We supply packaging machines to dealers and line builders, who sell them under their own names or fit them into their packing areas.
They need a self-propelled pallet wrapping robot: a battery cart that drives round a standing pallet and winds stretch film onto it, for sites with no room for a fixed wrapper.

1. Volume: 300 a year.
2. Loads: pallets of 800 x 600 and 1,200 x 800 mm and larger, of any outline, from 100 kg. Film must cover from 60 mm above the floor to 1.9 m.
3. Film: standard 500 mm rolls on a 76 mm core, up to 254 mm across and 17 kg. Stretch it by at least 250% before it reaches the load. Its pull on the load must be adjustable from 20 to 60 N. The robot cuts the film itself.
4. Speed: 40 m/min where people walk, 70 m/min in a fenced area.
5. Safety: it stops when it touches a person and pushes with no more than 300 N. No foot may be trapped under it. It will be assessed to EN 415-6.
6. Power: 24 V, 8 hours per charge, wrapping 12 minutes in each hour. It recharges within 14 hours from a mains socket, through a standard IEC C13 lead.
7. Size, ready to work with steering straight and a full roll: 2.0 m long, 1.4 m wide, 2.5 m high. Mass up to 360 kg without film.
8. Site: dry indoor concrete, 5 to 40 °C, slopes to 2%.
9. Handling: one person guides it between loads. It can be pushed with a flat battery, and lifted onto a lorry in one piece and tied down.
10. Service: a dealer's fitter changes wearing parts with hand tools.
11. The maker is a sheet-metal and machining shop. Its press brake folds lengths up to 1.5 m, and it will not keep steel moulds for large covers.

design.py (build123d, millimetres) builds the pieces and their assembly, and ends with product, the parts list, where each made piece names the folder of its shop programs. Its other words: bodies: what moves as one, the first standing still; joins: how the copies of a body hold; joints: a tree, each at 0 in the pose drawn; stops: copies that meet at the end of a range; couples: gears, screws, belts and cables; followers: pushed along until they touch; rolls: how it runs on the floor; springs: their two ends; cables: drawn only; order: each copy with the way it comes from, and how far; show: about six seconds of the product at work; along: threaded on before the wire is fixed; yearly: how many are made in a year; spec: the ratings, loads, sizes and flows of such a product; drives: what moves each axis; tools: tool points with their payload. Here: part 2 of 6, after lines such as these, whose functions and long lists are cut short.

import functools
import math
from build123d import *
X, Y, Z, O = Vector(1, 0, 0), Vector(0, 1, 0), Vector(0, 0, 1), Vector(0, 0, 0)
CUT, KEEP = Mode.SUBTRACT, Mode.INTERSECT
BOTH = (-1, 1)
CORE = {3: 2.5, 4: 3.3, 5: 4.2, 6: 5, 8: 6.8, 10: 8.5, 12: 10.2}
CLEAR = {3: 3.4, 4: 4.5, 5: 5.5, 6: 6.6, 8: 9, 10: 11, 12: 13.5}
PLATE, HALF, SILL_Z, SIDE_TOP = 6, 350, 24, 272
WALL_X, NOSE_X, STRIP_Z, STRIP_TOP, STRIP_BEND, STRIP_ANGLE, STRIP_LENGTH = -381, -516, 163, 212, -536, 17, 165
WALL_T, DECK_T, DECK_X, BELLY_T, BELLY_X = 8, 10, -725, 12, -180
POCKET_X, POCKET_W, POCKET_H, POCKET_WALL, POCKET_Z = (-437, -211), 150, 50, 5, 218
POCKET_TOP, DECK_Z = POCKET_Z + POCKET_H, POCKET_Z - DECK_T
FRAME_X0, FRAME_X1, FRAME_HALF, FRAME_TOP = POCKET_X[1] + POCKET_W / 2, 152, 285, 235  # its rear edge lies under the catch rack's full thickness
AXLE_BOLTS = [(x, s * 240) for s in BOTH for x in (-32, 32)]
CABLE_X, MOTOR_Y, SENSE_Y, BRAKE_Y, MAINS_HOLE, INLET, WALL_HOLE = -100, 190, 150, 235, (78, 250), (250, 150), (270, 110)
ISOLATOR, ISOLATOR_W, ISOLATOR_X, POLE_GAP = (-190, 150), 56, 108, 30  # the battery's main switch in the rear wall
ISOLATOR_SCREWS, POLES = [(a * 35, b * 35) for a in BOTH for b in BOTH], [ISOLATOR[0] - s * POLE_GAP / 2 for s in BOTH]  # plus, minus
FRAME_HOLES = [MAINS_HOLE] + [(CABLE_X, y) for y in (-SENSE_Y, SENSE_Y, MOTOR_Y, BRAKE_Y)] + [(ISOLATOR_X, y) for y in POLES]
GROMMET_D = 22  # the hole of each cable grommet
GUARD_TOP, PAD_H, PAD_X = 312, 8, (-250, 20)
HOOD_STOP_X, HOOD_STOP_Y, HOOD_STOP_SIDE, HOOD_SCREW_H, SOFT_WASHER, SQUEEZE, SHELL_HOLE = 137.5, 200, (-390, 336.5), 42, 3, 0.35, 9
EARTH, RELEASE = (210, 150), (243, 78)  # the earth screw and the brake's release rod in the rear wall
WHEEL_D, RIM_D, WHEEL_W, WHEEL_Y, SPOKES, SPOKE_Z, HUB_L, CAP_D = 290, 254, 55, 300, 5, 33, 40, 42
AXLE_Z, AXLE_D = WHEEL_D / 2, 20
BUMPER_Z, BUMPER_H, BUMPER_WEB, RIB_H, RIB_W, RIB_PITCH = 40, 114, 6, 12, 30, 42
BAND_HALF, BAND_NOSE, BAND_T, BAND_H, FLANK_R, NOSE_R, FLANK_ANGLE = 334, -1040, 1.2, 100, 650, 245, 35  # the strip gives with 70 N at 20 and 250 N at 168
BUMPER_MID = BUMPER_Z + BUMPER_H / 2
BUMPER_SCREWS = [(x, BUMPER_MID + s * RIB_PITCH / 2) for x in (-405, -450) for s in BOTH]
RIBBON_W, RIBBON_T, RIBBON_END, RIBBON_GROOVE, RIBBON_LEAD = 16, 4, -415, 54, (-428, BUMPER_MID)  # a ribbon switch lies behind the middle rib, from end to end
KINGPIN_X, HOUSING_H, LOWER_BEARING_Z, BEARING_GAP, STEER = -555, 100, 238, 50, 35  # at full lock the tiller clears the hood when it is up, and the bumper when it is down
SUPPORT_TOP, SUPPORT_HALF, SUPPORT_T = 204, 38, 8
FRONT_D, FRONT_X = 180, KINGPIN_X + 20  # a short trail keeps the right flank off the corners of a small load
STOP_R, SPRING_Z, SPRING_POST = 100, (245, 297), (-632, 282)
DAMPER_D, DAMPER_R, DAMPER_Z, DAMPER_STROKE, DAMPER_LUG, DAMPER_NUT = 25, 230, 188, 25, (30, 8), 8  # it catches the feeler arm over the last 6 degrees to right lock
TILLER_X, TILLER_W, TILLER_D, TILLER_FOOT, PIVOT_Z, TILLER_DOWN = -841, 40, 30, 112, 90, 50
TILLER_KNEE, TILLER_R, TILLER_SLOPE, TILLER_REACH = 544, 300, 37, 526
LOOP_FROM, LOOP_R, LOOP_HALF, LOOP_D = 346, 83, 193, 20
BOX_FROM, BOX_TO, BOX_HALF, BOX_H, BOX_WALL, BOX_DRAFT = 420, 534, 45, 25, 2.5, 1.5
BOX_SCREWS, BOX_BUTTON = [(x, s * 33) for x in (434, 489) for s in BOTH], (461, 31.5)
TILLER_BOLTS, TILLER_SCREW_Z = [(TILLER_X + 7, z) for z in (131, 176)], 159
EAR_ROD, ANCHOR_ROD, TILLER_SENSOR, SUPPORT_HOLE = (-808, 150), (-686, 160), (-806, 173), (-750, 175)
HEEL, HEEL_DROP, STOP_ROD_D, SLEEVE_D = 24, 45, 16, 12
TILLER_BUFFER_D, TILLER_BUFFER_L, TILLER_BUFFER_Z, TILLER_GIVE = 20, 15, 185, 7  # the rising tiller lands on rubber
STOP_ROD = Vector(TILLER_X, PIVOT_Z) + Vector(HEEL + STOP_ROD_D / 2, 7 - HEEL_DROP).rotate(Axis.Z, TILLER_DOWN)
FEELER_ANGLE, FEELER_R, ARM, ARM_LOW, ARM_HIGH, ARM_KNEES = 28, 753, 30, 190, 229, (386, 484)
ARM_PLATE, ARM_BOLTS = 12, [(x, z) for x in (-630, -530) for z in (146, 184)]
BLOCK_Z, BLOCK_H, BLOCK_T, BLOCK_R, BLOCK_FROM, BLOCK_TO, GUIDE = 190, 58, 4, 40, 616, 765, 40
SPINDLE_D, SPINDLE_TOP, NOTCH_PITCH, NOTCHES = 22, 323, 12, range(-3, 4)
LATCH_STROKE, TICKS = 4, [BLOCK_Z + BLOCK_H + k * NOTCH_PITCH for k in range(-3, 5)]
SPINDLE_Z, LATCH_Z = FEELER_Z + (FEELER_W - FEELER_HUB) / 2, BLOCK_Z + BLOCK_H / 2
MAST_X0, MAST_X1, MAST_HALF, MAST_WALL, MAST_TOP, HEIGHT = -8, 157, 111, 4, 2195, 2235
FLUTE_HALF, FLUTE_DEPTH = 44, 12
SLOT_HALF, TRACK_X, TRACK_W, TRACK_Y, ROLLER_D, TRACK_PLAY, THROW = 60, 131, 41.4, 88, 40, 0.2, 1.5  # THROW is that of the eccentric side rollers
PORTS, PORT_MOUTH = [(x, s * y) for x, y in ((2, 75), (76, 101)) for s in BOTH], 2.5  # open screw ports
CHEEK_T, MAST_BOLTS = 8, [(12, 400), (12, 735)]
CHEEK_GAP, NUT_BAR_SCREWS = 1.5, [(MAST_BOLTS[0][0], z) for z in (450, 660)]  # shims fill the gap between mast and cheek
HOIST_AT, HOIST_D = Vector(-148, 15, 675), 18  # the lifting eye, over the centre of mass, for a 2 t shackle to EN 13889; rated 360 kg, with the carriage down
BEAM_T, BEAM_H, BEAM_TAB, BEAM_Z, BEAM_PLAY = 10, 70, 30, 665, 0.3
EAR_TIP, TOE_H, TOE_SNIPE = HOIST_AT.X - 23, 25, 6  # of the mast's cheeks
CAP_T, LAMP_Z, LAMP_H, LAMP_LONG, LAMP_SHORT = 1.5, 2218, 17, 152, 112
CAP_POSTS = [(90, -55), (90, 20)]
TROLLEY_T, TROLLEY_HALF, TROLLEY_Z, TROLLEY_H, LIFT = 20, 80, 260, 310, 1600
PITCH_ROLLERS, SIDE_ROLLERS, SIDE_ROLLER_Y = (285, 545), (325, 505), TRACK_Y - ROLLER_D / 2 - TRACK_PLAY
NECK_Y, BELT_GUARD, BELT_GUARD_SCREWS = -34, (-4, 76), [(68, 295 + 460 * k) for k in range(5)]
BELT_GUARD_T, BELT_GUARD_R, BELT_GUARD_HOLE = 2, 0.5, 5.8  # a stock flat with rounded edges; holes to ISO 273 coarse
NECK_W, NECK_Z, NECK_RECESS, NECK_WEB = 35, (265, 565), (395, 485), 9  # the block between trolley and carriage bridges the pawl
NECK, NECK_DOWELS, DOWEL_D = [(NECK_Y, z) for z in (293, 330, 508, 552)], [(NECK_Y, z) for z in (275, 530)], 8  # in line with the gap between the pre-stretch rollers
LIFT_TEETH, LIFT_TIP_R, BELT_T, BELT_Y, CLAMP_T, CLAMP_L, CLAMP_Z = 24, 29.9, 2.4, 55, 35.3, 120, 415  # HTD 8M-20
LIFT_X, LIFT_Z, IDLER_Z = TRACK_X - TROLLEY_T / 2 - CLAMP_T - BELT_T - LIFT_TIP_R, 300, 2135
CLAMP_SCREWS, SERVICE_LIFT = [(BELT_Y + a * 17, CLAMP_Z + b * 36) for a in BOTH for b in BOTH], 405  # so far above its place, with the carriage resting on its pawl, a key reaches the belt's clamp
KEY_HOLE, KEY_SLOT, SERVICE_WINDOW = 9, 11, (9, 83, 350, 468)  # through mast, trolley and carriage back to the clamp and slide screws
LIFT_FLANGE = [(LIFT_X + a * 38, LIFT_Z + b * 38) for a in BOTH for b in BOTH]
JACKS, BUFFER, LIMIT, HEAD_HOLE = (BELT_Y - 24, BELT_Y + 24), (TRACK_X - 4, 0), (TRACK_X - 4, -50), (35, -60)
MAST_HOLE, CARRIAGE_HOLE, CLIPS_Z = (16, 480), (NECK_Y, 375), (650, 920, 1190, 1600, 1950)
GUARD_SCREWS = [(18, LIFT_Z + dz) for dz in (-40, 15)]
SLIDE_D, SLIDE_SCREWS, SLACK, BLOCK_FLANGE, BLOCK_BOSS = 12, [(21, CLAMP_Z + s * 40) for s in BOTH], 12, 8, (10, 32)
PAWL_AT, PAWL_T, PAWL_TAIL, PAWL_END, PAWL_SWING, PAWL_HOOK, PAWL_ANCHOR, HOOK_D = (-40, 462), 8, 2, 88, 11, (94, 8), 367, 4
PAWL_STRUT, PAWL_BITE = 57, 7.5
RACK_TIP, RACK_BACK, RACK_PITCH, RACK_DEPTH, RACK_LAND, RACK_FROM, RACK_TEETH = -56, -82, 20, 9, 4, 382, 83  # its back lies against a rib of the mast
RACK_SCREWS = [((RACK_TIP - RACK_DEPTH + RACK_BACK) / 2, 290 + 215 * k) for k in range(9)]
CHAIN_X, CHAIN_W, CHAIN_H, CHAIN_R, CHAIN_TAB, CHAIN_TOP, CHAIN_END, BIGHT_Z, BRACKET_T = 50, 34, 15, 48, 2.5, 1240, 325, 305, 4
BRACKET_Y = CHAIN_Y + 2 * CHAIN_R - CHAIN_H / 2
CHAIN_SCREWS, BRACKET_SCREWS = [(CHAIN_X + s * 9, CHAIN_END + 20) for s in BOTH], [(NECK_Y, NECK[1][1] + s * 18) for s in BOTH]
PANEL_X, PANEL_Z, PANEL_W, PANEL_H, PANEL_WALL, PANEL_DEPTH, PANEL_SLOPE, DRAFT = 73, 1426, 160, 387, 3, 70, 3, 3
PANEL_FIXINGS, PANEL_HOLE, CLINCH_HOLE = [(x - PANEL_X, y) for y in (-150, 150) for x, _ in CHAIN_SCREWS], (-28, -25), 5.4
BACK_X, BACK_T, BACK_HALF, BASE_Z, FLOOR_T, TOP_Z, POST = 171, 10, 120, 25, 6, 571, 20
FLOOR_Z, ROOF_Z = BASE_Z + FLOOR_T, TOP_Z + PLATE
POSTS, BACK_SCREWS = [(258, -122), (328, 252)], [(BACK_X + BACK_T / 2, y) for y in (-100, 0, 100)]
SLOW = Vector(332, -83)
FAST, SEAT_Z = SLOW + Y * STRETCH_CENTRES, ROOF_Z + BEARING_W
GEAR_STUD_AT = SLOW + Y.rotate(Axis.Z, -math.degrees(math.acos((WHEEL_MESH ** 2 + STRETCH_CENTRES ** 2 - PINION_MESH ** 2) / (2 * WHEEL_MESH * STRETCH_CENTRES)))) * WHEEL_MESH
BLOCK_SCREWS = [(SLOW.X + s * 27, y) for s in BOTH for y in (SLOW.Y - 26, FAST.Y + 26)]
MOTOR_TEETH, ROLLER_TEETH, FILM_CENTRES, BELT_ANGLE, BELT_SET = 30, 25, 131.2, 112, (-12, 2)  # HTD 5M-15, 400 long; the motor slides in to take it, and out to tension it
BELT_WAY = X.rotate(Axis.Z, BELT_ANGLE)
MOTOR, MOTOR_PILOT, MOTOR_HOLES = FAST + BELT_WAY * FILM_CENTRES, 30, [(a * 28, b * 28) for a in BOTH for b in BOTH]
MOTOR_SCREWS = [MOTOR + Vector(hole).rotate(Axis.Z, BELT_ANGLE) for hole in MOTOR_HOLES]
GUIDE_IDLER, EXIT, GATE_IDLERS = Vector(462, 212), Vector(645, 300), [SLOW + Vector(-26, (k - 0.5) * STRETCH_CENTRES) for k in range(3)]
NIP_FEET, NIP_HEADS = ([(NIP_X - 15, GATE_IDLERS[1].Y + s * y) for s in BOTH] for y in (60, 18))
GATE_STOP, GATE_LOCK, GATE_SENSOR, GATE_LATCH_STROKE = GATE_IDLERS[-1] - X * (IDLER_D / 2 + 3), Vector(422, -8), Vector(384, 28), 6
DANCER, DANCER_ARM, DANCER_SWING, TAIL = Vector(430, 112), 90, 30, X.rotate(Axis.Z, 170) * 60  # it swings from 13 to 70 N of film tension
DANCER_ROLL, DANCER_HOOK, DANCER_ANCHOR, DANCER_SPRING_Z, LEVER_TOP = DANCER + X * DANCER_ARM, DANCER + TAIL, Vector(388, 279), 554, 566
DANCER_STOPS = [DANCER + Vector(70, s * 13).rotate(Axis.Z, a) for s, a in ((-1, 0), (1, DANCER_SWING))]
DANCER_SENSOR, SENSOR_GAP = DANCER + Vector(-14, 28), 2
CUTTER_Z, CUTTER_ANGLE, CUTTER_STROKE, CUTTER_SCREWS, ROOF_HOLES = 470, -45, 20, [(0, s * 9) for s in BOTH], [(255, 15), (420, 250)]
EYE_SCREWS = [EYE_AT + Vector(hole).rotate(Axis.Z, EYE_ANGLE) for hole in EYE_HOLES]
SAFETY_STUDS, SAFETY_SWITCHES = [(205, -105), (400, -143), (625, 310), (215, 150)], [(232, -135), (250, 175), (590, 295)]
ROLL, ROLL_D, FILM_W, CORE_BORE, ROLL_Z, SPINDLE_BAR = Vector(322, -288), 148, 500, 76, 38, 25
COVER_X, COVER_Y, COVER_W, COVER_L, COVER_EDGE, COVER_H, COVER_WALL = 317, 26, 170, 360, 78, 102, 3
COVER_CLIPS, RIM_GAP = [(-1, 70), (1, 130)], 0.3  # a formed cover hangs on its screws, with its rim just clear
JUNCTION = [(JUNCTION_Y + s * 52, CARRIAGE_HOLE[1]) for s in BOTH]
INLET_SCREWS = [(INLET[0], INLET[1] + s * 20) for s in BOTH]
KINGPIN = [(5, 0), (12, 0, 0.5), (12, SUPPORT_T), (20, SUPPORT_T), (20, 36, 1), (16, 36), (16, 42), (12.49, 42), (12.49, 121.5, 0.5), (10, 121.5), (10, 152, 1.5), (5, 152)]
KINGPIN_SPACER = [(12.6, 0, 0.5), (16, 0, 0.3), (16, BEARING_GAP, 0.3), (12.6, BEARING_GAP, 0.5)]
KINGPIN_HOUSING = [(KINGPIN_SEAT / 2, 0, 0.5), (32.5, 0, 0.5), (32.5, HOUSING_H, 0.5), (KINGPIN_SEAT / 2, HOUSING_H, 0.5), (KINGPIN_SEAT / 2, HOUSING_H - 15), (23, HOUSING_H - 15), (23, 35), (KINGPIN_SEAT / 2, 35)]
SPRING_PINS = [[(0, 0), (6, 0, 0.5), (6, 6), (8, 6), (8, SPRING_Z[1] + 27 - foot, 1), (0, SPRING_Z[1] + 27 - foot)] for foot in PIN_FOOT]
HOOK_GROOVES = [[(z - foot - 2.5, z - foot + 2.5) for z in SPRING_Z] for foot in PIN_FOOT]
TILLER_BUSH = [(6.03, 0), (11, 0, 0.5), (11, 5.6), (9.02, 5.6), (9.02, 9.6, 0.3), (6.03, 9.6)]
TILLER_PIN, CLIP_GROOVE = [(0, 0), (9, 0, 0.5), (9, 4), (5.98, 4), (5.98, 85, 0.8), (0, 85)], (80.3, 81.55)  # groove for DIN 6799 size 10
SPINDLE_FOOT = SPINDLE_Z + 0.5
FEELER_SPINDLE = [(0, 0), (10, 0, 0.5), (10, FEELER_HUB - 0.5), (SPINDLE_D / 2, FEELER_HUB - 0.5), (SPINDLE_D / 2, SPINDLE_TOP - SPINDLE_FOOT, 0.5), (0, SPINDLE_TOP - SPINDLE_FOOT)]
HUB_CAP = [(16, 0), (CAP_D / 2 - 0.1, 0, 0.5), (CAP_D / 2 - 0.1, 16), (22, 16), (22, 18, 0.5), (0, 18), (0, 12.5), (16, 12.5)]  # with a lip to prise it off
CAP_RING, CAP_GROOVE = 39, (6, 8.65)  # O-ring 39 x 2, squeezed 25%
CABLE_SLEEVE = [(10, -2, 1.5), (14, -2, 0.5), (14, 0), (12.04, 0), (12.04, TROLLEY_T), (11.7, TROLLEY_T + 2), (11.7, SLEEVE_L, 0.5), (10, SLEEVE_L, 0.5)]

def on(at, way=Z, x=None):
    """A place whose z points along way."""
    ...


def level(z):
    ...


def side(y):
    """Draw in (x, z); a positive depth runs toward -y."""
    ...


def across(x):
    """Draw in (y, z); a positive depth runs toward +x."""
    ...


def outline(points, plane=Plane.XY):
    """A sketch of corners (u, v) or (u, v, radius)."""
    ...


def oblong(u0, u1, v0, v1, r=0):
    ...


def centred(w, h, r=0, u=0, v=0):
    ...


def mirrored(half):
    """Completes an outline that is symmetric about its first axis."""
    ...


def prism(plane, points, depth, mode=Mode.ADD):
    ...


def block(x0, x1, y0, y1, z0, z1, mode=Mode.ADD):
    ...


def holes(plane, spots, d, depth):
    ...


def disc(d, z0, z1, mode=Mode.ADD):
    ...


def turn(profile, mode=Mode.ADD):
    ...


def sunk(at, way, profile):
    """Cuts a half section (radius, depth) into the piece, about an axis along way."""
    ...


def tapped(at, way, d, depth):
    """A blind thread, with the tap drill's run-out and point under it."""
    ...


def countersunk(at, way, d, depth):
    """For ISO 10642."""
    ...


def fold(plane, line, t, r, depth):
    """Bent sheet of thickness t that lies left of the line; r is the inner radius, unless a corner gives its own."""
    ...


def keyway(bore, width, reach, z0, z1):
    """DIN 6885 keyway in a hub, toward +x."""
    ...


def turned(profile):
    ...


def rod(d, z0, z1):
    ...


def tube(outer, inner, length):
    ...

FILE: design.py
def make_front_wall():
    inner = HALF - PLATE
    with BuildPart() as wall:
        prism(across(WALL_X), [(-inner, SILL_Z), (inner, SILL_Z), (inner, STRIP_Z), (225, STRIP_Z, 10), (225, POCKET_Z), (-inner, POCKET_Z)], WALL_T)
        holes(across(WALL_X), [(s * WALL_HOLE[0], WALL_HOLE[1]) for s in BOTH], GROMMET_D, WALL_T)
    return wall.part


def make_belly_plate():  # ties the sides' lower edges together
    with BuildPart() as plate:
        block(WALL_X + WALL_T, BELLY_X, PLATE - HALF, HALF - PLATE, SILL_Z, SILL_Z + BELLY_T)
    return plate.part


def make_front_deck():
    with BuildPart() as deck:
        prism(level(DECK_Z), mirrored([(WALL_X, 300), (-645, 300, 15), (DECK_X, 180, 30)]), DECK_T)
        holes(level(DECK_Z), [(KINGPIN_X, 0)], 54, DECK_T)
        holes(level(DECK_Z), [SPRING_POST], 12.3, DECK_T)
        reach = STEER - math.degrees(2 / STOP_R)
        with BuildSketch(level(DECK_Z)):
            SlotArc(CenterArc((KINGPIN_X, 0), STOP_R, 180 - reach, 2 * reach, mode=Mode.PRIVATE), 20)
        extrude(amount=DECK_T, mode=CUT)
    return deck.part


def make_damper_lug():  # hangs under the deck
    with BuildPart() as lug:
        prism(level(0), [(-25, DECK_Z - DAMPER_Z), (-25, -25, 12), (25, -25, 12), (25, DECK_Z - DAMPER_Z)], DAMPER_LUG[1])
        disc(DAMPER_D + 0.5, 0, DAMPER_LUG[1], CUT)
    return lug.part


def make_rear_frame():
    with BuildPart() as frame:
        fold(across(FRAME_X0), [(FRAME_HALF, 40), (FRAME_HALF, FRAME_TOP), (-FRAME_HALF, FRAME_TOP), (-FRAME_HALF, 40)], PLATE, 8, FRAME_X1 - FRAME_X0)
        prism(side(HALF), oblong(-25, 25, 0, AXLE_Z + 25, 25), 2 * HALF, CUT)
        top = level(FRAME_TOP)
        holes(top, AXLE_BOLTS, CLEAR[10], -PLATE)
        holes(top, FRAME_HOLES, GROMMET_D, -PLATE)
        holes(top, [BUFFER], 6, -PLATE)
        holes(top, [LIMIT], 12, -PLATE)
    return frame.part


def make_frame_web():  # ties a leg of the rear frame to the pocket, the belly plate and the front wall
    front, low = WALL_X + WALL_T, SILL_Z + BELLY_T
    with BuildPart() as web:
        prism(side(PLATE), [(front, low), (-60, low, 10), (-60, POCKET_Z, 10), (POCKET_X[1] - POCKET_W / 2, POCKET_Z), (-300, 140, 20), (front, 140)], PLATE)
    return web.part


def make_rear_wall():
    inner, top = FRAME_HALF - PLATE, FRAME_TOP - PLATE
    with BuildPart() as wall:
        prism(across(FRAME_X1 - 8), [(-inner, 60), (inner, 60), (inner, top, 8), (-inner, top, 8)], 4)
        prism(across(FRAME_X1 - 8), centred(19.8, 27.4, 1, *INLET), 4, CUT)  # for an IEC 60320 C14 inlet
        holes(across(FRAME_X1 - 8), INLET_SCREWS, 3, 4)
        holes(across(FRAME_X1 - 8), [EARTH], 4, 4)
        holes(across(FRAME_X1 - 8), [RELEASE], CLEAR[6], 4)
        prism(across(FRAME_X1 - 8), centred(ISOLATOR_W + 1, ISOLATOR_W + 1, 4, *ISOLATOR), 4, CUT)
        holes(across(FRAME_X1 - 8), [Vector(ISOLATOR) + Vector(screw) for screw in ISOLATOR_SCREWS], 4, 4)
    return wall.part


def make_wheel_guard():
    with BuildPart() as guard:
        fold(across(-22), [(FRAME_HALF, 185), (FRAME_HALF, GUARD_TOP), (HALF + 9, GUARD_TOP)][::-1], PLATE, PLATE, 44)
    return guard.part


def make_hood_stop():  # the hood is screwed to it
    with BuildPart() as stop:
        prism(across(0), [(-20, 0), (20, 0), (20, HOOD_SCREW_H + 13, 10), (-20, HOOD_SCREW_H + 13, 10)], PLATE)
        holes(across(0), [(0, HOOD_SCREW_H)], 6, PLATE)
    return stop.part


def make_mast_cheek():
    """Its ear carries the lifting beam, and its toe takes that load to the rear pocket."""
    (x, low), (_, high) = MAST_BOLTS
    front, over, under, toe_top = x - 22, BEAM_Z + BEAM_H / 2, BEAM_Z - BEAM_H / 2, FRAME_TOP + TOE_H
    ear = [(front, over, 8), (EAR_TIP, over, 10), (EAR_TIP, under, 10), (-120, under, 40), (front, 595, 30)]
    toe = [(-58, 308, 40), (-110, toe_top, 20), (FRAME_X0, toe_top), (FRAME_X0, FRAME_TOP + TOE_SNIPE), (FRAME_X0 + TOE_SNIPE, FRAME_TOP)]
    with BuildPart() as cheek:
        prism(side(CHEEK_T), [(135, FRAME_TOP), (135, 420), (60, 650), (x + 15, high + 22, 17), (front, high + 22, 17), *ear, *toe], CHEEK_T)
        prism(side(CHEEK_T), centred(BEAM_T + BEAM_PLAY, BEAM_TAB + BEAM_PLAY, 0, HOIST_AT.X, BEAM_Z), CHEEK_T, CUT)
        holes(side(CHEEK_T), MAST_BOLTS, CLEAR[10], CHEEK_T)
        holes(side(CHEEK_T), [(LIFT_X, LIFT_Z)], 30, CHEEK_T)
        holes(side(CHEEK_T), LIFT_FLANGE, 6, CHEEK_T)
    return cheek.part


def make_lifting_beam():  # its tabs stand in the cheeks' ears, and its shoulders are fillet-welded to them
    face = across(HOIST_AT.X - BEAM_T / 2)
    with BuildPart() as beam:
        prism(face, centred(2 * (CHEEK_Y - CHEEK_T), BEAM_H, 0, 0, BEAM_Z), BEAM_T)
        prism(face, centred(2 * CHEEK_Y, BEAM_TAB, 0, 0, BEAM_Z), BEAM_T)
        holes(face, [(HOIST_AT.Y, HOIST_AT.Z)], HOIST_D, BEAM_T)
    return beam.part


def make_bumper_lug():
    with BuildPart() as lug:
        prism(side(PLATE), [(WALL_X, BUMPER_MID - 40), (WALL_X, BUMPER_MID + 40), (-465, BUMPER_MID + 40, 8), (-465, BUMPER_MID - 40, 8)], PLATE)
        holes(side(PLATE), BUMPER_SCREWS, 6, PLATE)
        holes(side(PLATE), [RIBBON_LEAD], 10, PLATE)
    return lug.part


def make_kingpin_housing():
    return turned(KINGPIN_HOUSING)


def grooved_pin(k):
    """A groove holds each spring's hook."""
    with BuildPart() as pin:
        turn(SPRING_PINS[k])
        for groove in HOOK_GROOVES[k]:
            turn(oblong(6.5, 9, *groove), CUT)
    return pin.part


def make_spring_post():
    return grooved_pin(0)


def make_spring_pin():
    return grooved_pin(1)


def band_line():
    """The spring strip's outer face in plan, with a flat of 6 between its arcs."""
    flank, nose = math.radians(FLANK_ANGLE), math.radians(90 - FLANK_ANGLE)
    run = FLANK_R * math.tan(flank / 2) + NOSE_R * math.tan(nose / 2) + 6
    half = [(WALL_X, BAND_HALF), (BAND_NOSE + run * math.cos(flank), BAND_HALF, FLANK_R - BAND_T), (BAND_NOSE, BAND_HALF - run * math.sin(flank), NOSE_R - BAND_T)]
    return mirrored(half)


def make_bumper_strip():
    with BuildPart() as strip:
        fold(level(BUMPER_MID - BAND_H / 2), band_line(), BAND_T, 0, BAND_H)
        holes(side(HALF), BUMPER_SCREWS, CLEAR[6], 2 * HALF)
        holes(side(HALF), [RIBBON_LEAD], 12, 2 * HALF)
    return strip.part


BUMPER_PLAN = [(x, y, r[0] + BAND_T) if r else (x, y) for x, y, *r in band_line()]


def along_strip(width, end=WALL_X):
    """A band as thick as the ribbon switch, round the middle of the strip's outer face."""
    with BuildPart() as band:
        fold(level(BUMPER_MID - width / 2), [(min(x, end), *rest) for x, *rest in BUMPER_PLAN[::-1]], RIBBON_T, 0, width)
    return band.part


def bumper_body():
    """A web with three round ribs, swept along the strip. Behind the middle rib it is hollow, so that this rib bears on the ribbon switch."""
    web, ribs = BAND_HALF + BUMPER_WEB, [BUMPER_MID + k * RIB_PITCH for k in (-1, 0, 1)]
    groove = [(BAND_HALF + y, BUMPER_MID + s * RIBBON_GROOVE / 2) for y, s in ((0, -1), (RIBBON_T, -1), (RIBBON_T, 1), (0, 1))]
    plan = outline(BUMPER_PLAN, level(BUMPER_Z))
    with BuildPart() as body:
        with BuildSketch(across(WALL_X)):
            with BuildLine():
                Polyline((web, BUMPER_Z), (BAND_HALF, BUMPER_Z), *groove, (BAND_HALF, BUMPER_Z + BUMPER_H), (web, BUMPER_Z + BUMPER_H))
                for z in ribs:
                    ThreePointArc((web, z - RIB_W / 2), (web + RIB_H, z), (web, z + RIB_W / 2))
                for z in ribs[:2]:
                    Line((web, z + RIB_W / 2), (web, z + RIB_PITCH - RIB_W / 2))
            make_face()
        sweep(path=Wire([e for e in plan.edges() if e.center().X < WALL_X - 1]))
    return body.part


def make_bumper():
    with BuildPart() as bumper:
        add(bumper_body())
        holes(side(HALF + 10), BUMPER_SCREWS, 11, 2 * HALF + 20)  # the screws' heads bear on the strip
    return bumper.part


# Rear wheel, its outer face toward +z

RIM_INNER, HUB_R = RIM_D / 2 - 11, 33
PETAL = [(17, 0, 24), (60, 31, 45), (112, 24.5, 4), (117.5, 0, 80)]
SLIT = (33, 53, 4, 3)  # down each spoke's stem: from, to, wide, deep
FORK = [(57, 0, 3), (80, 8.5, 30), (109.5, 35, 3), (120.5, 0, 80)]


def wheel_windows(top):
    """Five petals and five forks between the spokes, drafted toward the outer face."""
    for window, start in ((PETAL, 180 / SPOKES), (FORK, 0)):
        for k in range(SPOKES):
            plane = Plane(origin=(0, 0, SPOKE_Z), x_dir=X.rotate(Axis.Z, start + k * 360 / SPOKES), z_dir=Z)
            extrude(outline(mirrored(window), plane), amount=top - SPOKE_Z, taper=-1.5, mode=CUT)
    start, end, wide, deep = SLIT
    for k in range(SPOKES):
        plane = Plane(origin=(0, 0, WHEEL_W - deep), x_dir=X.rotate(Axis.Z, k * 360 / SPOKES), z_dir=Z)
        extrude(outline(oblong(start, end, -wide / 2, wide / 2, 1.5), plane), amount=top - WHEEL_W + deep, taper=-3, mode=CUT)


WHEEL_TURNED = [(AXLE_D / 2, 0, 0.5), (RIM_D / 2, 0), (RIM_D / 2, WHEEL_W), (CAP_D / 2, WHEEL_W, 0.5), (CAP_D / 2, HUB_L), (AXLE_D / 2, HUB_L)]
WHEEL_HOLLOW = [(HUB_R - 2, -SPOKE_Z), (RIM_INNER + 2, -SPOKE_Z), (RIM_INNER, SPOKE_Z), (HUB_R, SPOKE_Z, 3)]


def make_rear_wheel():
    with BuildPart() as wheel:
        turn(WHEEL_TURNED)
        revolve(outline(WHEEL_HOLLOW, Plane.XZ), Axis.Z, mode=CUT)
        wheel_windows(WHEEL_W + 1)
        keyway(AXLE_D, 6, 2.8, 0, HUB_L)
    return wheel.part


def make_rear_tyre():
    with BuildPart() as tyre:
        revolve(outline([(RIM_D / 2, 0), (WHEEL_D / 2, 0, 8), (WHEEL_D / 2, WHEEL_W, 8), (RIM_D / 2, WHEEL_W)], Plane.XZ), Axis.Z)
    return tyre.part


def make_hub_cap():
    with BuildPart() as cap:
        turn(HUB_CAP)
        turn(oblong(CAP_RING / 2, CAP_D, *CAP_GROOVE), CUT)
    return cap.part


# Steering, tiller and feeler

TILLER_BACK = TILLER_X + TILLER_D / 2


def support_outline():
    """Trims the steering support's sides, and bores what passes through both."""
    low, out, front = PIVOT_Z - 28, SUPPORT_HALF, TILLER_BACK + TILLER_GIVE
    prism(side(out), [(front, SUPPORT_TOP + 5), (front, PIVOT_Z + 24, 3), (TILLER_X - 24, PIVOT_Z + 24, 20), (TILLER_X - 24, low, 20), (-645, low, 20), (-620, 130, 20),
                      (FRONT_X - 26, 130, 12), (FRONT_X - 24, low, 22), (FRONT_X + 28, low, 24), (FRONT_X + 40, 170), (FRONT_X + 40, SUPPORT_TOP + 5)], 2 * out, KEEP)
    holes(side(out), [(TILLER_X, PIVOT_Z)], 12.1, 2 * out)
    holes(side(out), [(FRONT_X, FRONT_D / 2)], 12.5, 2 * out)
    holes(side(out), [ANCHOR_ROD], 8.3, 2 * out)
    holes(side(out), [STOP_ROD], STOP_ROD_D + 0.3, 2 * out)


def make_steering_support():  # too deep a channel for the brake, so its right side is welded on
    out = SUPPORT_HALF
    with BuildPart() as support:
        fold(across(TILLER_X - 30), [(out, SUPPORT_TOP), (-out, SUPPORT_TOP), (-out, 40)], SUPPORT_T, 12, 420)
        support_outline()
        prism(side(0), [(-630, 100), (-606, 162, 12), (FRONT_X - 27, 162, 12), (FRONT_X - 27, 100)], out, CUT)
        holes(level(SUPPORT_TOP), [(KINGPIN_X, 0)], 24.5, -SUPPORT_T)
        holes(level(SUPPORT_TOP), [(KINGPIN_X - STOP_R, 0)], 12.3, -SUPPORT_T)
    return support.part


def make_steering_side():
    with BuildPart() as plate:
        prism(side(SUPPORT_HALF), oblong(TILLER_X - 30, FRONT_X + 50, 40, SUPPORT_TOP - SUPPORT_T), SUPPORT_T)
        support_outline()
        holes(side(SUPPORT_HALF), ARM_BOLTS, 8, SUPPORT_T)
        holes(side(SUPPORT_HALF), [TILLER_SENSOR], 12, SUPPORT_T)
        holes(side(SUPPORT_HALF), [SUPPORT_HOLE], GROMMET_D, SUPPORT_T)
    return plate.part


def make_buffer_tab():  # hangs under the support's top, and carries the tiller's buffer
    low = TILLER_BUFFER_Z - TILLER_BUFFER_D / 2
    with BuildPart() as tab:
        prism(across(0), [(-15, low, 4), (15, low, 4), (15, SUPPORT_TOP - SUPPORT_T), (-15, SUPPORT_TOP - SUPPORT_T)], SUPPORT_T)
        holes(across(0), [(0, TILLER_BUFFER_Z)], 6, SUPPORT_T)
    return tab.part


def make_kingpin():
    return turned(KINGPIN)


def make_kingpin_spacer():  # takes the nut's force from one inner ring to the other
    return turned(KINGPIN_SPACER)


def make_anchor_rod():
    return rod(8, 0, 2 * SUPPORT_HALF)


def make_stop_rod():
    return rod(STOP_ROD_D, 0, 2 * SUPPORT_HALF)


def make_tiller_sleeve():  # keeps the bolt from crushing the tube
    return tube(SLEEVE_D, 9, TILLER_W)


def make_ear_rod():
    return rod(8, 0, TILLER_W + 2 * SOCKET_T)


def make_tiller_bush():
    return turned(TILLER_BUSH)


def make_tiller_pin():
    with BuildPart() as pin:
        turn(TILLER_PIN)
        turn(oblong(5, 7, *CLIP_GROOVE), CUT)
    return pin.part


SOCKET_T = 4
SOCKET_HALF, SOCKET_X, SOCKET_Z = TILLER_W / 2 + SOCKET_T + 0.2, TILLER_X - TILLER_D / 2 - SOCKET_T, (PIVOT_Z - HEEL_DROP, 188)


def socket_outline():
    half, (low, high) = SOCKET_HALF, SOCKET_Z
    prism(side(half), [(SOCKET_X - 1, low), (TILLER_X + HEEL, low), (TILLER_X + HEEL, 125, 6), (-796, 138, 8), (-796, high, 14), (SOCKET_X - 1, high)], 2 * half, KEEP)
    holes(side(half), TILLER_BOLTS, 8.5, 2 * half)
    holes(side(half), [(TILLER_X, PIVOT_Z)], 18, 2 * half)
    holes(side(half), [EAR_ROD], 8.3, 2 * half)


def make_tiller_socket():  # its right side is welded on
    with BuildPart() as socket:
        fold(level(SOCKET_Z[0]), [(SOCKET_X, SOCKET_HALF), (SOCKET_X, -SOCKET_HALF), (-790, -SOCKET_HALF)], SOCKET_T, 4, SOCKET_Z[1] - SOCKET_Z[0])
        socket_outline()
        holes(across(SOCKET_X), [(0, TILLER_SCREW_Z)], CLEAR[5], SOCKET_T)
    return socket.part


def make_socket_side():
    with BuildPart() as plate:
        prism(side(SOCKET_HALF), oblong(SOCKET_X + SOCKET_T, -790, *SOCKET_Z), SOCKET_T)
        socket_outline()
    return plate.part


SLANT = Plane(origin=(TILLER_X, 0, TILLER_KNEE), x_dir=X.rotate(Axis.Y, -TILLER_SLOPE), z_dir=Z.rotate(Axis.Y, -TILLER_SLOPE))


def make_tiller():
    with BuildPart() as tiller:
        with BuildLine() as line:
            FilletPolyline((TILLER_X, 0, TILLER_FOOT), SLANT.origin, SLANT.from_local_coords((TILLER_REACH, 0, 0)), radius=TILLER_R)
        with BuildSketch(Plane(origin=(TILLER_X, 0, TILLER_FOOT))):
            RectangleRounded(TILLER_D, TILLER_W, 4)
            RectangleRounded(TILLER_D - 4, TILLER_W - 4, 2, mode=CUT)
        sweep(path=line.wire())
        holes(side(TILLER_W), TILLER_BOLTS, SLEEVE_D + 0.1, 2 * TILLER_W)
        holes(across(TILLER_X - TILLER_D / 2), [(0, TILLER_SCREW_Z)], 3.8, 2)
        holes(Plane(on(SLANT.from_local_coords((BOX_BUTTON[0], TILLER_W / 2, 0)), -Y)), [O], 9, 2 * TILLER_W)
    return tiller.part


def make_grip_loop():
    with BuildPart() as loop:
        with BuildLine() as line:
            Line((0, TILLER_W / 2), (0, LOOP_HALF - LOOP_R))
            ThreePointArc((0, LOOP_HALF - LOOP_R), (LOOP_R, LOOP_HALF), (2 * LOOP_R, LOOP_HALF - LOOP_R))
            Line((2 * LOOP_R, LOOP_HALF - LOOP_R), (2 * LOOP_R, TILLER_W / 2))
        with BuildSketch(side(TILLER_W / 2)):
            Circle(LOOP_D / 2)
            Circle(LOOP_D / 2 - 1.5, mode=CUT)
        sweep(path=line.wire())
    return loop.part


def box_body(wall=0):
    with BuildPart() as body:
        extrude(outline(oblong(BOX_FROM + wall, BOX_TO - wall, wall - BOX_HALF, BOX_HALF - wall, 10 - wall)), amount=BOX_H - wall, taper=BOX_DRAFT)
        fillet(body.edges().group_by(Axis.Z)[-1], 4 - wall)
    return body.part


BOX_NOTCH = [(s * (TILLER_W / 2 + gap), z, r) for s, gap, z, r in ((-1, 1, -1, 0), (1, 1, -1, 0), (1, 0.1, TILLER_D / 2, 4), (-1, 0.1, TILLER_D / 2, 4))]  # for the tiller; its sides lean 3 degrees
BOX_LOOP, BOX_LOOP_D = (LOOP_FROM + 2 * LOOP_R, 0), LOOP_D + 0.4


def box_half(boss):
    """Half of the switch box, from its parting up; the halves clasp the tiller and the loop."""
    with BuildPart() as shell:
        add(box_body())
        add(box_body(BOX_WALL), mode=CUT)
        for spot in BOX_SCREWS:
            with Locations(spot):
                Cone(boss / 2, boss / 2 + 0.4, BOX_H - 1, align=(Align.CENTER, Align.CENTER, Align.MIN))
        prism(across(BOX_FROM), BOX_NOTCH, TILLER_REACH + 1 - BOX_FROM, CUT)
        holes(side(BOX_HALF), [BOX_LOOP], BOX_LOOP_D, 2 * BOX_HALF)
    return shell.part


def make_switch_box_top():
    with BuildPart() as top:
        add(box_half(6.5))
        for spot in BOX_SCREWS:
            sunk(Vector(spot), Z, [(0, 0), (1.4, 0), (1.2, BOX_H - BOX_WALL), (0, BOX_H - BOX_WALL)])
    return top.part


def box_openings():
    """Wells for the screws' heads, and holes for the buttons."""
    for x, y in BOX_SCREWS:
        sunk(Vector(x, y, BOX_H), -Z, [(0, 0), (3.9, 0), (3.6, BOX_H - 4), (0, BOX_H - 4)])
    holes(level(BOX_H), [(BOX_BUTTON[0], s * BOX_BUTTON[1]) for s in BOTH], 16.4, -BOX_WALL)


def make_switch_box_bottom():
    with BuildPart() as bottom:
        add(box_half(11))
        holes(level(0), BOX_SCREWS, 3.9, BOX_H)
        box_openings()
    return bottom.part

FEELER = Location((KINGPIN_X, 0, 0), (0, 0, 90 + FEELER_ANGLE))
ARM_RISE = math.degrees(math.atan2(ARM_HIGH - ARM_LOW, ARM_KNEES[1] - ARM_KNEES[0]))
ARM_ROOT = (SUPPORT_HALF + ARM_PLATE) / math.cos(math.radians(FEELER_ANGLE))
ARM_TUBES = {"root": (ARM_KNEES[0] - ARM_ROOT, FEELER_ANGLE, 0, -ARM_RISE / 2), "rise": (math.hypot(ARM_HIGH - ARM_LOW, ARM_KNEES[1] - ARM_KNEES[0]), 0, ARM_RISE / 2, ARM_RISE / 2),
             "tip": (FEELER_R - GUIDE / 2 - ARM_KNEES[1], 0, -ARM_RISE / 2, 0)}  # length, mitre and bevel at the start, bevel at the end


def arm_tube(which):
    length, mitre, start, end = ARM_TUBES[which]
    slope = lambda angle: math.tan(math.radians(angle))
    with BuildPart() as arm:
        prism(across(-ARM), centred(ARM, ARM, 4), length + 2 * ARM)
        prism(across(-ARM), centred(ARM - 6, ARM - 6, 1), length + 2 * ARM, CUT)
        split(bisect_by=Plane(origin=O, z_dir=(1, -slope(mitre), -slope(start))))
        split(bisect_by=Plane(origin=(length, 0, 0), z_dir=(-1, 0, slope(end))))
    return arm.part


def make_arm_root():
    return arm_tube("root")


def make_arm_rise():
    return arm_tube("rise")


def make_arm_tip():
    return arm_tube("tip")


def make_arm_plate():
    with BuildPart() as plate:
        prism(side(SUPPORT_HALF + ARM_PLATE), oblong(-644, -516, 132, SUPPORT_TOP + 1, 6), ARM_PLATE)
        holes(side(SUPPORT_HALF + ARM_PLATE), ARM_BOLTS, CLEAR[8], ARM_PLATE)
    return plate.part


def make_block_plate():
    with BuildPart() as plate:
        prism(level(0), oblong(BLOCK_FROM - BLOCK_R, BLOCK_TO + BLOCK_R, -BLOCK_R, BLOCK_R, BLOCK_R), BLOCK_T)
        holes(level(0), [(FEELER_R, 0)], SPINDLE_D + 1, BLOCK_T)
    return plate.part


def make_block_band():
    """Rolled round both ends of the block, and open where the arm comes in."""
    near, far, height = BLOCK_FROM - BLOCK_R, BLOCK_TO + BLOCK_R, BLOCK_H - 2 * BLOCK_T
    gap = math.degrees(math.asin((ARM / 2 + 0.5) / (BLOCK_R - 3)))
    with BuildPart() as band:
        prism(level(0), oblong(near, far, -BLOCK_R, BLOCK_R, BLOCK_R), height)
        prism(level(0), oblong(near + 3, far - 3, 3 - BLOCK_R, BLOCK_R - 3, BLOCK_R - 3), height, CUT)
        prism(level(0), [(BLOCK_FROM, 0), *((BLOCK_FROM - 60, s * 60 * math.tan(math.radians(gap))) for s in BOTH)], height, CUT)
        holes(side(BLOCK_R), [(FEELER_R, height / 2)], 13, 4)
    return band.part


def make_spindle_guide():
    height = BLOCK_H - 2 * BLOCK_T
    with BuildPart() as guide:
        prism(level(0), centred(GUIDE, GUIDE), height)
        disc(SPINDLE_D + 0.2, 0, height, CUT)
        holes(side(GUIDE / 2), [(0, height / 2)], 12, GUIDE / 2)
    return guide.part


NOTCH_Z = [LATCH_Z - SPINDLE_FOOT + k * NOTCH_PITCH for k in NOTCHES]


def make_feeler_spindle():
    """The plunger drops into the holes; drawn back, it runs in the groove, whose ends stop the spindle."""
    with BuildPart() as spindle:
        turn(FEELER_SPINDLE)
        tapped(O, Z, 8, 20)
        tapped(Z * (SPINDLE_TOP - SPINDLE_FOOT), -Z, 8, 16)
        for z in TICKS:
            turn(oblong(SPINDLE_D / 2 - 0.5, SPINDLE_D, z - SPINDLE_FOOT, z - SPINDLE_FOOT + 1.5), CUT)
        prism(side(SPINDLE_D / 2), oblong(-3.1, 3.1, NOTCH_Z[0] - 3.1, NOTCH_Z[-1] + 3.1, 3.1), 2, CUT)
        for z in NOTCH_Z:
            sunk(Vector(0, SPINDLE_D / 2, z), -Y, [(0, 0), (3.1, 0), (3.1, 6), (0, 7.1)])
    return spindle.part


# Mast and lift

RIB_X, REAR_TRACK = TRACK_X - TRACK_W / 2, TRACK_X + TRACK_W / 2
PITCH_X = (RIB_X + ROLLER_D / 2 + TRACK_PLAY, REAR_TRACK - ROLLER_D / 2 - TRACK_PLAY)  # the carriage's weight leans the lower rollers on the rib and the upper ones on the lip
TROLLEY_X0, TROLLEY_X1 = TRACK_X - TROLLEY_T / 2, TRACK_X + TROLLEY_T / 2
SIDE_STUDS, ECCENTRIC_STUDS = [(-SIDE_ROLLER_Y, z) for z in SIDE_ROLLERS], [(SIDE_ROLLER_Y, z) for z in SIDE_ROLLERS]
ANCHOR_PIN, NECK_L = (PAWL_AT[0] + PAWL_HOOK[0], PAWL_ANCHOR), BACK_X - TROLLEY_X1
INNER, INNER_X = MAST_HALF - MAST_WALL, MAST_X0 + MAST_WALL
FLUTE_X = MAST_X0 + FLUTE_DEPTH
MAST_HALF_SECTION = [
    (FLUTE_X, FLUTE_HALF - 8, 3), (MAST_X0, FLUTE_HALF, 4), (MAST_X0, MAST_HALF, 6), (MAST_X1, MAST_HALF, 6), (MAST_X1, SLOT_HALF, 2), (REAR_TRACK, SLOT_HALF, 2),
    (REAR_TRACK, -RACK_BACK, 0), (REAR_TRACK - PAWL_T, -RACK_BACK, 1), (REAR_TRACK - PAWL_T, 4 - RACK_BACK, 1), (REAR_TRACK, 4 - RACK_BACK, 1), (REAR_TRACK, INNER, 2),
    (RIB_X, INNER, 2), (RIB_X, TRACK_Y, 1), (94, TRACK_Y, 1), (94, TRACK_Y + 4.5, 1), (RIB_X - 4.5, TRACK_Y + 4.5, 2), (RIB_X - 4.5, INNER, 2),
    (82.5, INNER, 2), (82.5, 94.5, 5), (69.5, 94.5, 5), (69.5, INNER, 2), (INNER_X, INNER, 1), (INNER_X, 81.5, 2), (8.5, 81.5, 5), (8.5, 68.5, 5), (INNER_X, 68.5, 2),
    (INNER_X, FLUTE_HALF + 2.2, 1), (FLUTE_X + MAST_WALL, FLUTE_HALF - 5.8, 6)]
MAST_SECTION = MAST_HALF_SECTION + [(x, -y, r) for x, y, r in MAST_HALF_SECTION[::-1]]
PANEL = on((PANEL_X, -MAST_HALF, PANEL_Z), -Y, X)


def mast_section():
    """Each screw port opens inward."""
    with BuildSketch() as section:
        add(outline(MAST_SECTION))
        for x, y in PORTS:
            with Locations(Location((x, y), 0 if x < FLUTE_X else -math.copysign(90, y))):
                Circle(CORE[6] / 2, mode=CUT)
                Rectangle(10, PORT_MOUTH, align=(Align.MIN, Align.CENTER), mode=CUT)
    return section.sketch


def make_mast():  # an extrusion, as the brake is too short to fold it
    with BuildPart() as mast:
        extrude(Pos(0, 0, FRAME_TOP) * mast_section(), amount=MAST_TOP - FRAME_TOP, dir=Z)
        holes(level(MAST_TOP), PORTS, 6, -18)
        for s in BOTH:
            holes(side(s * MAST_HALF), MAST_BOLTS, CLEAR[10], s * MAST_WALL)
            holes(side(s * MAST_HALF), [(LIFT_X, LIFT_Z)], 24, s * MAST_WALL)
            for x, z in NUT_BAR_SCREWS:
                countersunk(Vector(x, s * MAST_HALF, z), -s * Y, 4, MAST_WALL)
        holes(Plane(PANEL), PANEL_FIXINGS, CLEAR[5], -MAST_WALL)
        holes(Plane(PANEL), [PANEL_HOLE], GROMMET_D, -MAST_WALL)
        holes(across(FLUTE_X), [(s * MAST_HOLE[0], MAST_HOLE[1]) for s in BOTH], 24, MAST_WALL)
        holes(across(FLUTE_X), GUARD_SCREWS, CLEAR[4], MAST_WALL)
        lip = across(REAR_TRACK), MAST_X1 - REAR_TRACK
        holes(lip[0], [(y, z + SERVICE_LIFT) for y, z in CLAMP_SCREWS[2:]] + ECCENTRIC_STUDS, KEY_HOLE, lip[1])  # for a key to the belt's clamp and the eccentric studs
        holes(lip[0], BELT_GUARD_SCREWS, 5, lip[1])
        holes(lip[0], RACK_SCREWS, CLEAR[5], lip[1])
    return mast.part


def make_nut_bar():
    (x, low), (_, high) = MAST_BOLTS
    with BuildPart() as bar:
        block(x - 15, x + 15, 0, 12, low - 25, high + 25)
        holes(side(12), MAST_BOLTS, 10, 12)
        holes(side(12), NUT_BAR_SCREWS, 4, 12)
    return bar.part


def make_head_plate():
    inset = CAP_T + 1
    with BuildPart() as plate:
        prism(level(0), oblong(MAST_X0 + inset, MAST_X1 - inset, inset - MAST_HALF, MAST_HALF - inset, 4), PLATE)
        holes(level(0), PORTS, CLEAR[6], PLATE)
        holes(level(0), [(LIFT_X, y) for y in JACKS], CLEAR[8], PLATE)
        holes(level(0), CAP_POSTS, 6, PLATE)
        holes(level(0), [BUFFER], 6, PLATE)
        holes(level(0), [LIMIT], 12, PLATE)
        holes(level(0), [HEAD_HOLE], GROMMET_D, PLATE)
    return plate.part


MAST_MID = (MAST_X0 + MAST_X1) / 2


def make_mast_cap():
    corner = 2 * CAP_T
    with BuildPart() as cap:
        fold(across(MAST_X0 + corner + 0.5), [(MAST_HALF, MAST_TOP), (MAST_HALF, HEIGHT), (-MAST_HALF, HEIGHT), (-MAST_HALF, MAST_TOP)], CAP_T, CAP_T, MAST_X1 - MAST_X0 - 2 * corner - 1)
        fold(side(MAST_HALF - corner - 0.5), [(MAST_X1, MAST_TOP), (MAST_X1, HEIGHT), (MAST_X0, HEIGHT), (MAST_X0, MAST_TOP)], CAP_T, CAP_T, 2 * (MAST_HALF - corner) - 1)
        for s in BOTH:  # the side flanges reach round to shut the corners
            block(MAST_X0, MAST_X1, s * MAST_HALF, s * (MAST_HALF - CAP_T), MAST_TOP, HEIGHT - corner - 2)
        for x in (MAST_X0, MAST_X1 - CAP_T):
            block(x, x + CAP_T, CAP_T + 0.5 - MAST_HALF, MAST_HALF - CAP_T - 0.5, MAST_TOP, HEIGHT - corner - 2)
        prism(side(MAST_HALF), centred(LAMP_SHORT, LAMP_H, LAMP_H / 2, MAST_MID, LAMP_Z), 2 * MAST_HALF, CUT)
        prism(across(MAST_X0), centred(LAMP_LONG, LAMP_H, LAMP_H / 2, 0, LAMP_Z), MAST_X1 - MAST_X0, CUT)
        holes(level(HEIGHT), CAP_POSTS, CLEAR[6], -CAP_T)
    return cap.part


def make_pulley_guard():  # shuts in the lift pulley; its tongue stands in the nip, 4.5 from the teeth of each run, and widens to a lid round them
    wall, top, front, tongue, past = BELT_Y - 22, LIFT_Z + 36, FLUTE_X + MAST_WALL, 22, BELT_Y + 14
    with BuildPart() as guard:
        fold(across(LIFT_X - tongue), [(wall + 2, LIFT_Z), (wall + 2, top), (past, top)], 2, 2, 2 * tongue)
        prism(level(top), [(LIFT_X + 38, past), (LIFT_X + 38, past + 23, 2), (front + 1, past + 23, 2), (front + 1, wall + 7, 2), (LIFT_X - 36, wall + 7, 2), (LIFT_X - 36, past)], 2)
        fold(level(FRAME_TOP + 7), [(front + 2, wall - 25), (front + 2, wall), (LIFT_X + 38, wall), (LIFT_X + 38, wall + 53)], 2, 2, top - FRAME_TOP - 12)
        holes(across(front), GUARD_SCREWS, CLINCH_HOLE, 2)
    return guard.part


def make_belt_guard():  # shuts the belt's side of the mast's slot, so that the belt lies 88 from the opening; it comes off to change the belt
    with BuildPart() as guard:
        prism(level(FRAME_TOP), oblong(MAST_X1, MAST_X1 + BELT_GUARD_T, *BELT_GUARD, BELT_GUARD_R), MAST_TOP - FRAME_TOP - 1)
        holes(across(MAST_X1), BELT_GUARD_SCREWS, BELT_GUARD_HOLE, BELT_GUARD_T)
    return guard.part


def make_idler_axle():
    with BuildPart() as axle:
        disc(20, -36, 36)
        holes(across(-10), [(0, y - BELT_Y) for y in JACKS], 8, 20)
    return axle.part


def make_trolley():
    face = across(TROLLEY_X0)
    with BuildPart() as trolley:
        prism(face, oblong(-TROLLEY_HALF, TROLLEY_HALF, TROLLEY_Z, TROLLEY_Z + TROLLEY_H), TROLLEY_T)
        holes(face, [CARRIAGE_HOLE], 24, TROLLEY_T)
        holes(face, NECK + SIDE_STUDS, 8, TROLLEY_T)
        holes(face, NECK_DOWELS, DOWEL_D, TROLLEY_T)
        holes(face, ECCENTRIC_STUDS, 8.1, TROLLEY_T)
        holes(face, BRACKET_SCREWS, 6, TROLLEY_T)
        holes(face, [PAWL_AT], SLIDE_D, TROLLEY_T)
        holes(face, [ANCHOR_PIN], 6, TROLLEY_T)
        for spots, width in ((SLIDE_SCREWS, SLIDE_D + 0.2), (CLAMP_SCREWS, KEY_SLOT)):
            for y, z in spots:
                prism(face, centred(width, width + SLACK, width / 2, y, z - SLACK / 2), TROLLEY_T, CUT)
        for s in BOTH:
            for x, z in zip(PITCH_X, PITCH_ROLLERS):
                tapped(Vector(x, s * TROLLEY_HALF, z), -s * Y, 8, 18)
    return trolley.part


def make_neck_block():  # it hangs on the trolley's two dowels, which go on into the carriage back
    face, left, right = across(0), NECK_Y - NECK_W / 2, NECK_Y + NECK_W / 2
    with BuildPart() as neck:
        block(0, NECK_L, left, right, *NECK_Z)
        block(0, NECK_L - NECK_WEB, left, right, *NECK_RECESS, CUT)
        holes(face, NECK, CLEAR[8], NECK_L)
        holes(face, NECK_DOWELS, DOWEL_D + 0.1, NECK_L)
        holes(face, [CARRIAGE_HOLE], 25, NECK_L)
    return neck.part


BLOCK_X, SLIDE_SEAT = CLAMP_T - 0.3, 4.5


def make_belt_block():  # stepped, so that it passes the side rollers
    with BuildPart() as clamp:
        prism(level(CLAMP_Z - CLAMP_L / 2), [(0, BLOCK_BOSS[0]), (BLOCK_X, BLOCK_BOSS[0]), (BLOCK_X, BLOCK_BOSS[1]), (BLOCK_FLANGE, BLOCK_BOSS[1]), (BLOCK_FLANGE, BELT_Y + 25), (0, BELT_Y + 25)], CLAMP_L)
        holes(across(0), CLAMP_SCREWS, CLEAR[6], BLOCK_FLANGE)
        holes(across(0), SLIDE_SCREWS, 10, BLOCK_X)
        holes(across(BLOCK_X), SLIDE_SCREWS, SLIDE_D + 0.1, -SLIDE_SEAT)
    return clamp.part


HOOK_SEAT = 8


def make_pawl():
    toe = RACK_TIP - PAWL_BITE - PAWL_AT[0]
    swung = [(16, -19, 8), (2, -PAWL_STRUT, 3), (toe, -PAWL_STRUT), (toe, 3 - PAWL_STRUT), (toe + 10, 13 - PAWL_STRUT, 8)]
    strut = [(*tuple(Vector(y, z).rotate(Axis.Z, PAWL_SWING))[:2], *r) for y, z, *r in swung]
    with BuildPart() as pawl:
        prism(across(0), [(-13, 14, 13), (PAWL_END, 14, 2), (PAWL_END, PAWL_TAIL, 2), (50, PAWL_TAIL, 10), *strut, (-13, -4, 20)], PAWL_T)
        holes(across(0), [O], SLIDE_D + 0.1, PAWL_T)
        sunk(Vector(PAWL_T / 2, PAWL_END, PAWL_HOOK[1]), -Y, [(0, 0), (HOOK_D / 2, 0), (HOOK_D / 2, HOOK_SEAT + 2), (0, HOOK_SEAT + 3.1)])
    return pawl.part


def make_catch_rack():  # it stands on the chassis, which takes the blow
    root, top = RACK_TIP - RACK_DEPTH, RACK_FROM + RACK_TEETH * RACK_PITCH
    teeth = [corner for z in range(RACK_FROM, top, RACK_PITCH) for corner in ((RACK_TIP, z - RACK_LAND), (RACK_TIP, z), (root, z, 1), (root, z + 6))]
    with BuildPart() as rack:
        prism(across(REAR_TRACK - PAWL_T), [(RACK_BACK, FRAME_TOP), (-SLOT_HALF, FRAME_TOP), (-SLOT_HALF, RACK_FROM - 2 * RACK_LAND), *teeth, (root, top), (RACK_BACK, top)], PAWL_T)
        holes(across(REAR_TRACK - PAWL_T), RACK_SCREWS, 5, PAWL_T)
    return rack.part


def make_chain_bracket():
    (_, low), (_, high) = BRACKET_SCREWS
    with BuildPart() as bracket:
        fold(level(low - 7), [(TROLLEY_X0, NECK_Y - 10), (TROLLEY_X0, BRACKET_Y), (CHAIN_X - CHAIN_W / 2, BRACKET_Y)], BRACKET_T, BRACKET_T, high - low + 14)
        holes(across(TROLLEY_X0), BRACKET_SCREWS, CLEAR[6], -BRACKET_T)
        holes(side(BRACKET_Y), CHAIN_SCREWS, 5, BRACKET_T)
    return bracket.part


def make_cable_sleeve():  # lines the leads' way through trolley and carriage back
    return turned(CABLE_SLEEVE)


# Film carriage

CARRIAGE_PLAN = [(BACK_X - 4, -BACK_HALF - 4, 4), (228, -158, 10), (406, -158, 8), (418, -112, 40), (560, 100, 40), (676, 308, 25), (636, 334, 25), (315, 280, 20), (228, 190, 20), (BACK_X - 4, BACK_HALF + 4, 4)]
SHELF = [(ROLL.X - 60, -158, 18), (ROLL.X - 52, ROLL.Y - 54, 50), (ROLL.X + 52, ROLL.Y - 54, 50), (ROLL.X + 60, -158, 18)]
FLOOR_PLAN = CARRIAGE_PLAN[:2] + SHELF + CARRIAGE_PLAN[2:]
FIXED_AXLES, SWINGING_AXLES = [GUIDE_IDLER, EXIT, DANCER], [*GATE_IDLERS, DANCER_ROLL]


def make_carriage_floor():
    with BuildPart() as floor:
        prism(level(BASE_Z), FLOOR_PLAN, FLOOR_T)
        for spot in [*FIXED_AXLES, SLOW, FAST]:
            countersunk(spot + Z * BASE_Z, Z, 6, FLOOR_T)
        holes(level(BASE_Z), SAFETY_STUDS, 7, FLOOR_T)
        holes(level(BASE_Z), SAFETY_SWITCHES, 12, FLOOR_T)
        holes(level(BASE_Z), [ROLL], SPINDLE_BAR + 0.3, FLOOR_T)
        holes(level(BASE_Z), NIP_FEET, 4, FLOOR_T)
    return floor.part


def clip_foot(s, y):
    return COVER_X + s * (COVER_W / 2 - 22), y


def make_carriage_roof():
    top = level(TOP_Z)
    with BuildPart() as roof:
        prism(top, CARRIAGE_PLAN, PLATE)
        holes(top, [SLOW, FAST], 36, PLATE)
        with BuildSketch(top):
            for spots, d in (([MOTOR], MOTOR_PILOT + 0.5), (MOTOR_SCREWS, CLEAR[6])):
                with Locations(*[spot + BELT_WAY * sum(BELT_SET) / 2 for spot in spots]):
                    SlotCenterToCenter(BELT_SET[1] - BELT_SET[0], d, BELT_ANGLE)
        extrude(amount=PLATE, mode=CUT)
        holes(top, ROOF_HOLES, GROMMET_D, PLATE)
        holes(top, FIXED_AXLES + BACK_SCREWS + [DANCER_ANCHOR], CLEAR[6], PLATE)
        holes(top, POSTS, CLEAR[8], PLATE)
        holes(top, NIP_HEADS, CLEAR[4], PLATE)
        holes(top, BLOCK_SCREWS + DANCER_STOPS + [GATE_STOP, GEAR_STUD_AT], 6, PLATE)
        holes(top, EYE_SCREWS + [clip_foot(*clip) for clip in COVER_CLIPS], 4, PLATE)
        holes(top, [GATE_SENSOR, DANCER_SENSOR, GATE_LOCK], 12, PLATE)
    return roof.part


def make_carriage_back():
    face = across(BACK_X)
    with BuildPart() as back:
        prism(face, oblong(-BACK_HALF, BACK_HALF, FLOOR_Z, TOP_Z), BACK_T)
        prism(face, oblong(-80, 80, 70, 250, 25), BACK_T, CUT)
        prism(face, oblong(*SERVICE_WINDOW, 10), BACK_T, CUT)
        holes(face, [CARRIAGE_HOLE], 24, BACK_T)
        holes(face, NECK, CLEAR[8], BACK_T)
        holes(face, NECK_DOWELS, DOWEL_D + 0.2, BACK_T)
        holes(face, JUNCTION, 4, BACK_T)
        for x, y in BACK_SCREWS:
            tapped(Vector(x, y, TOP_Z), -Z, 6, 14)
    return back.part
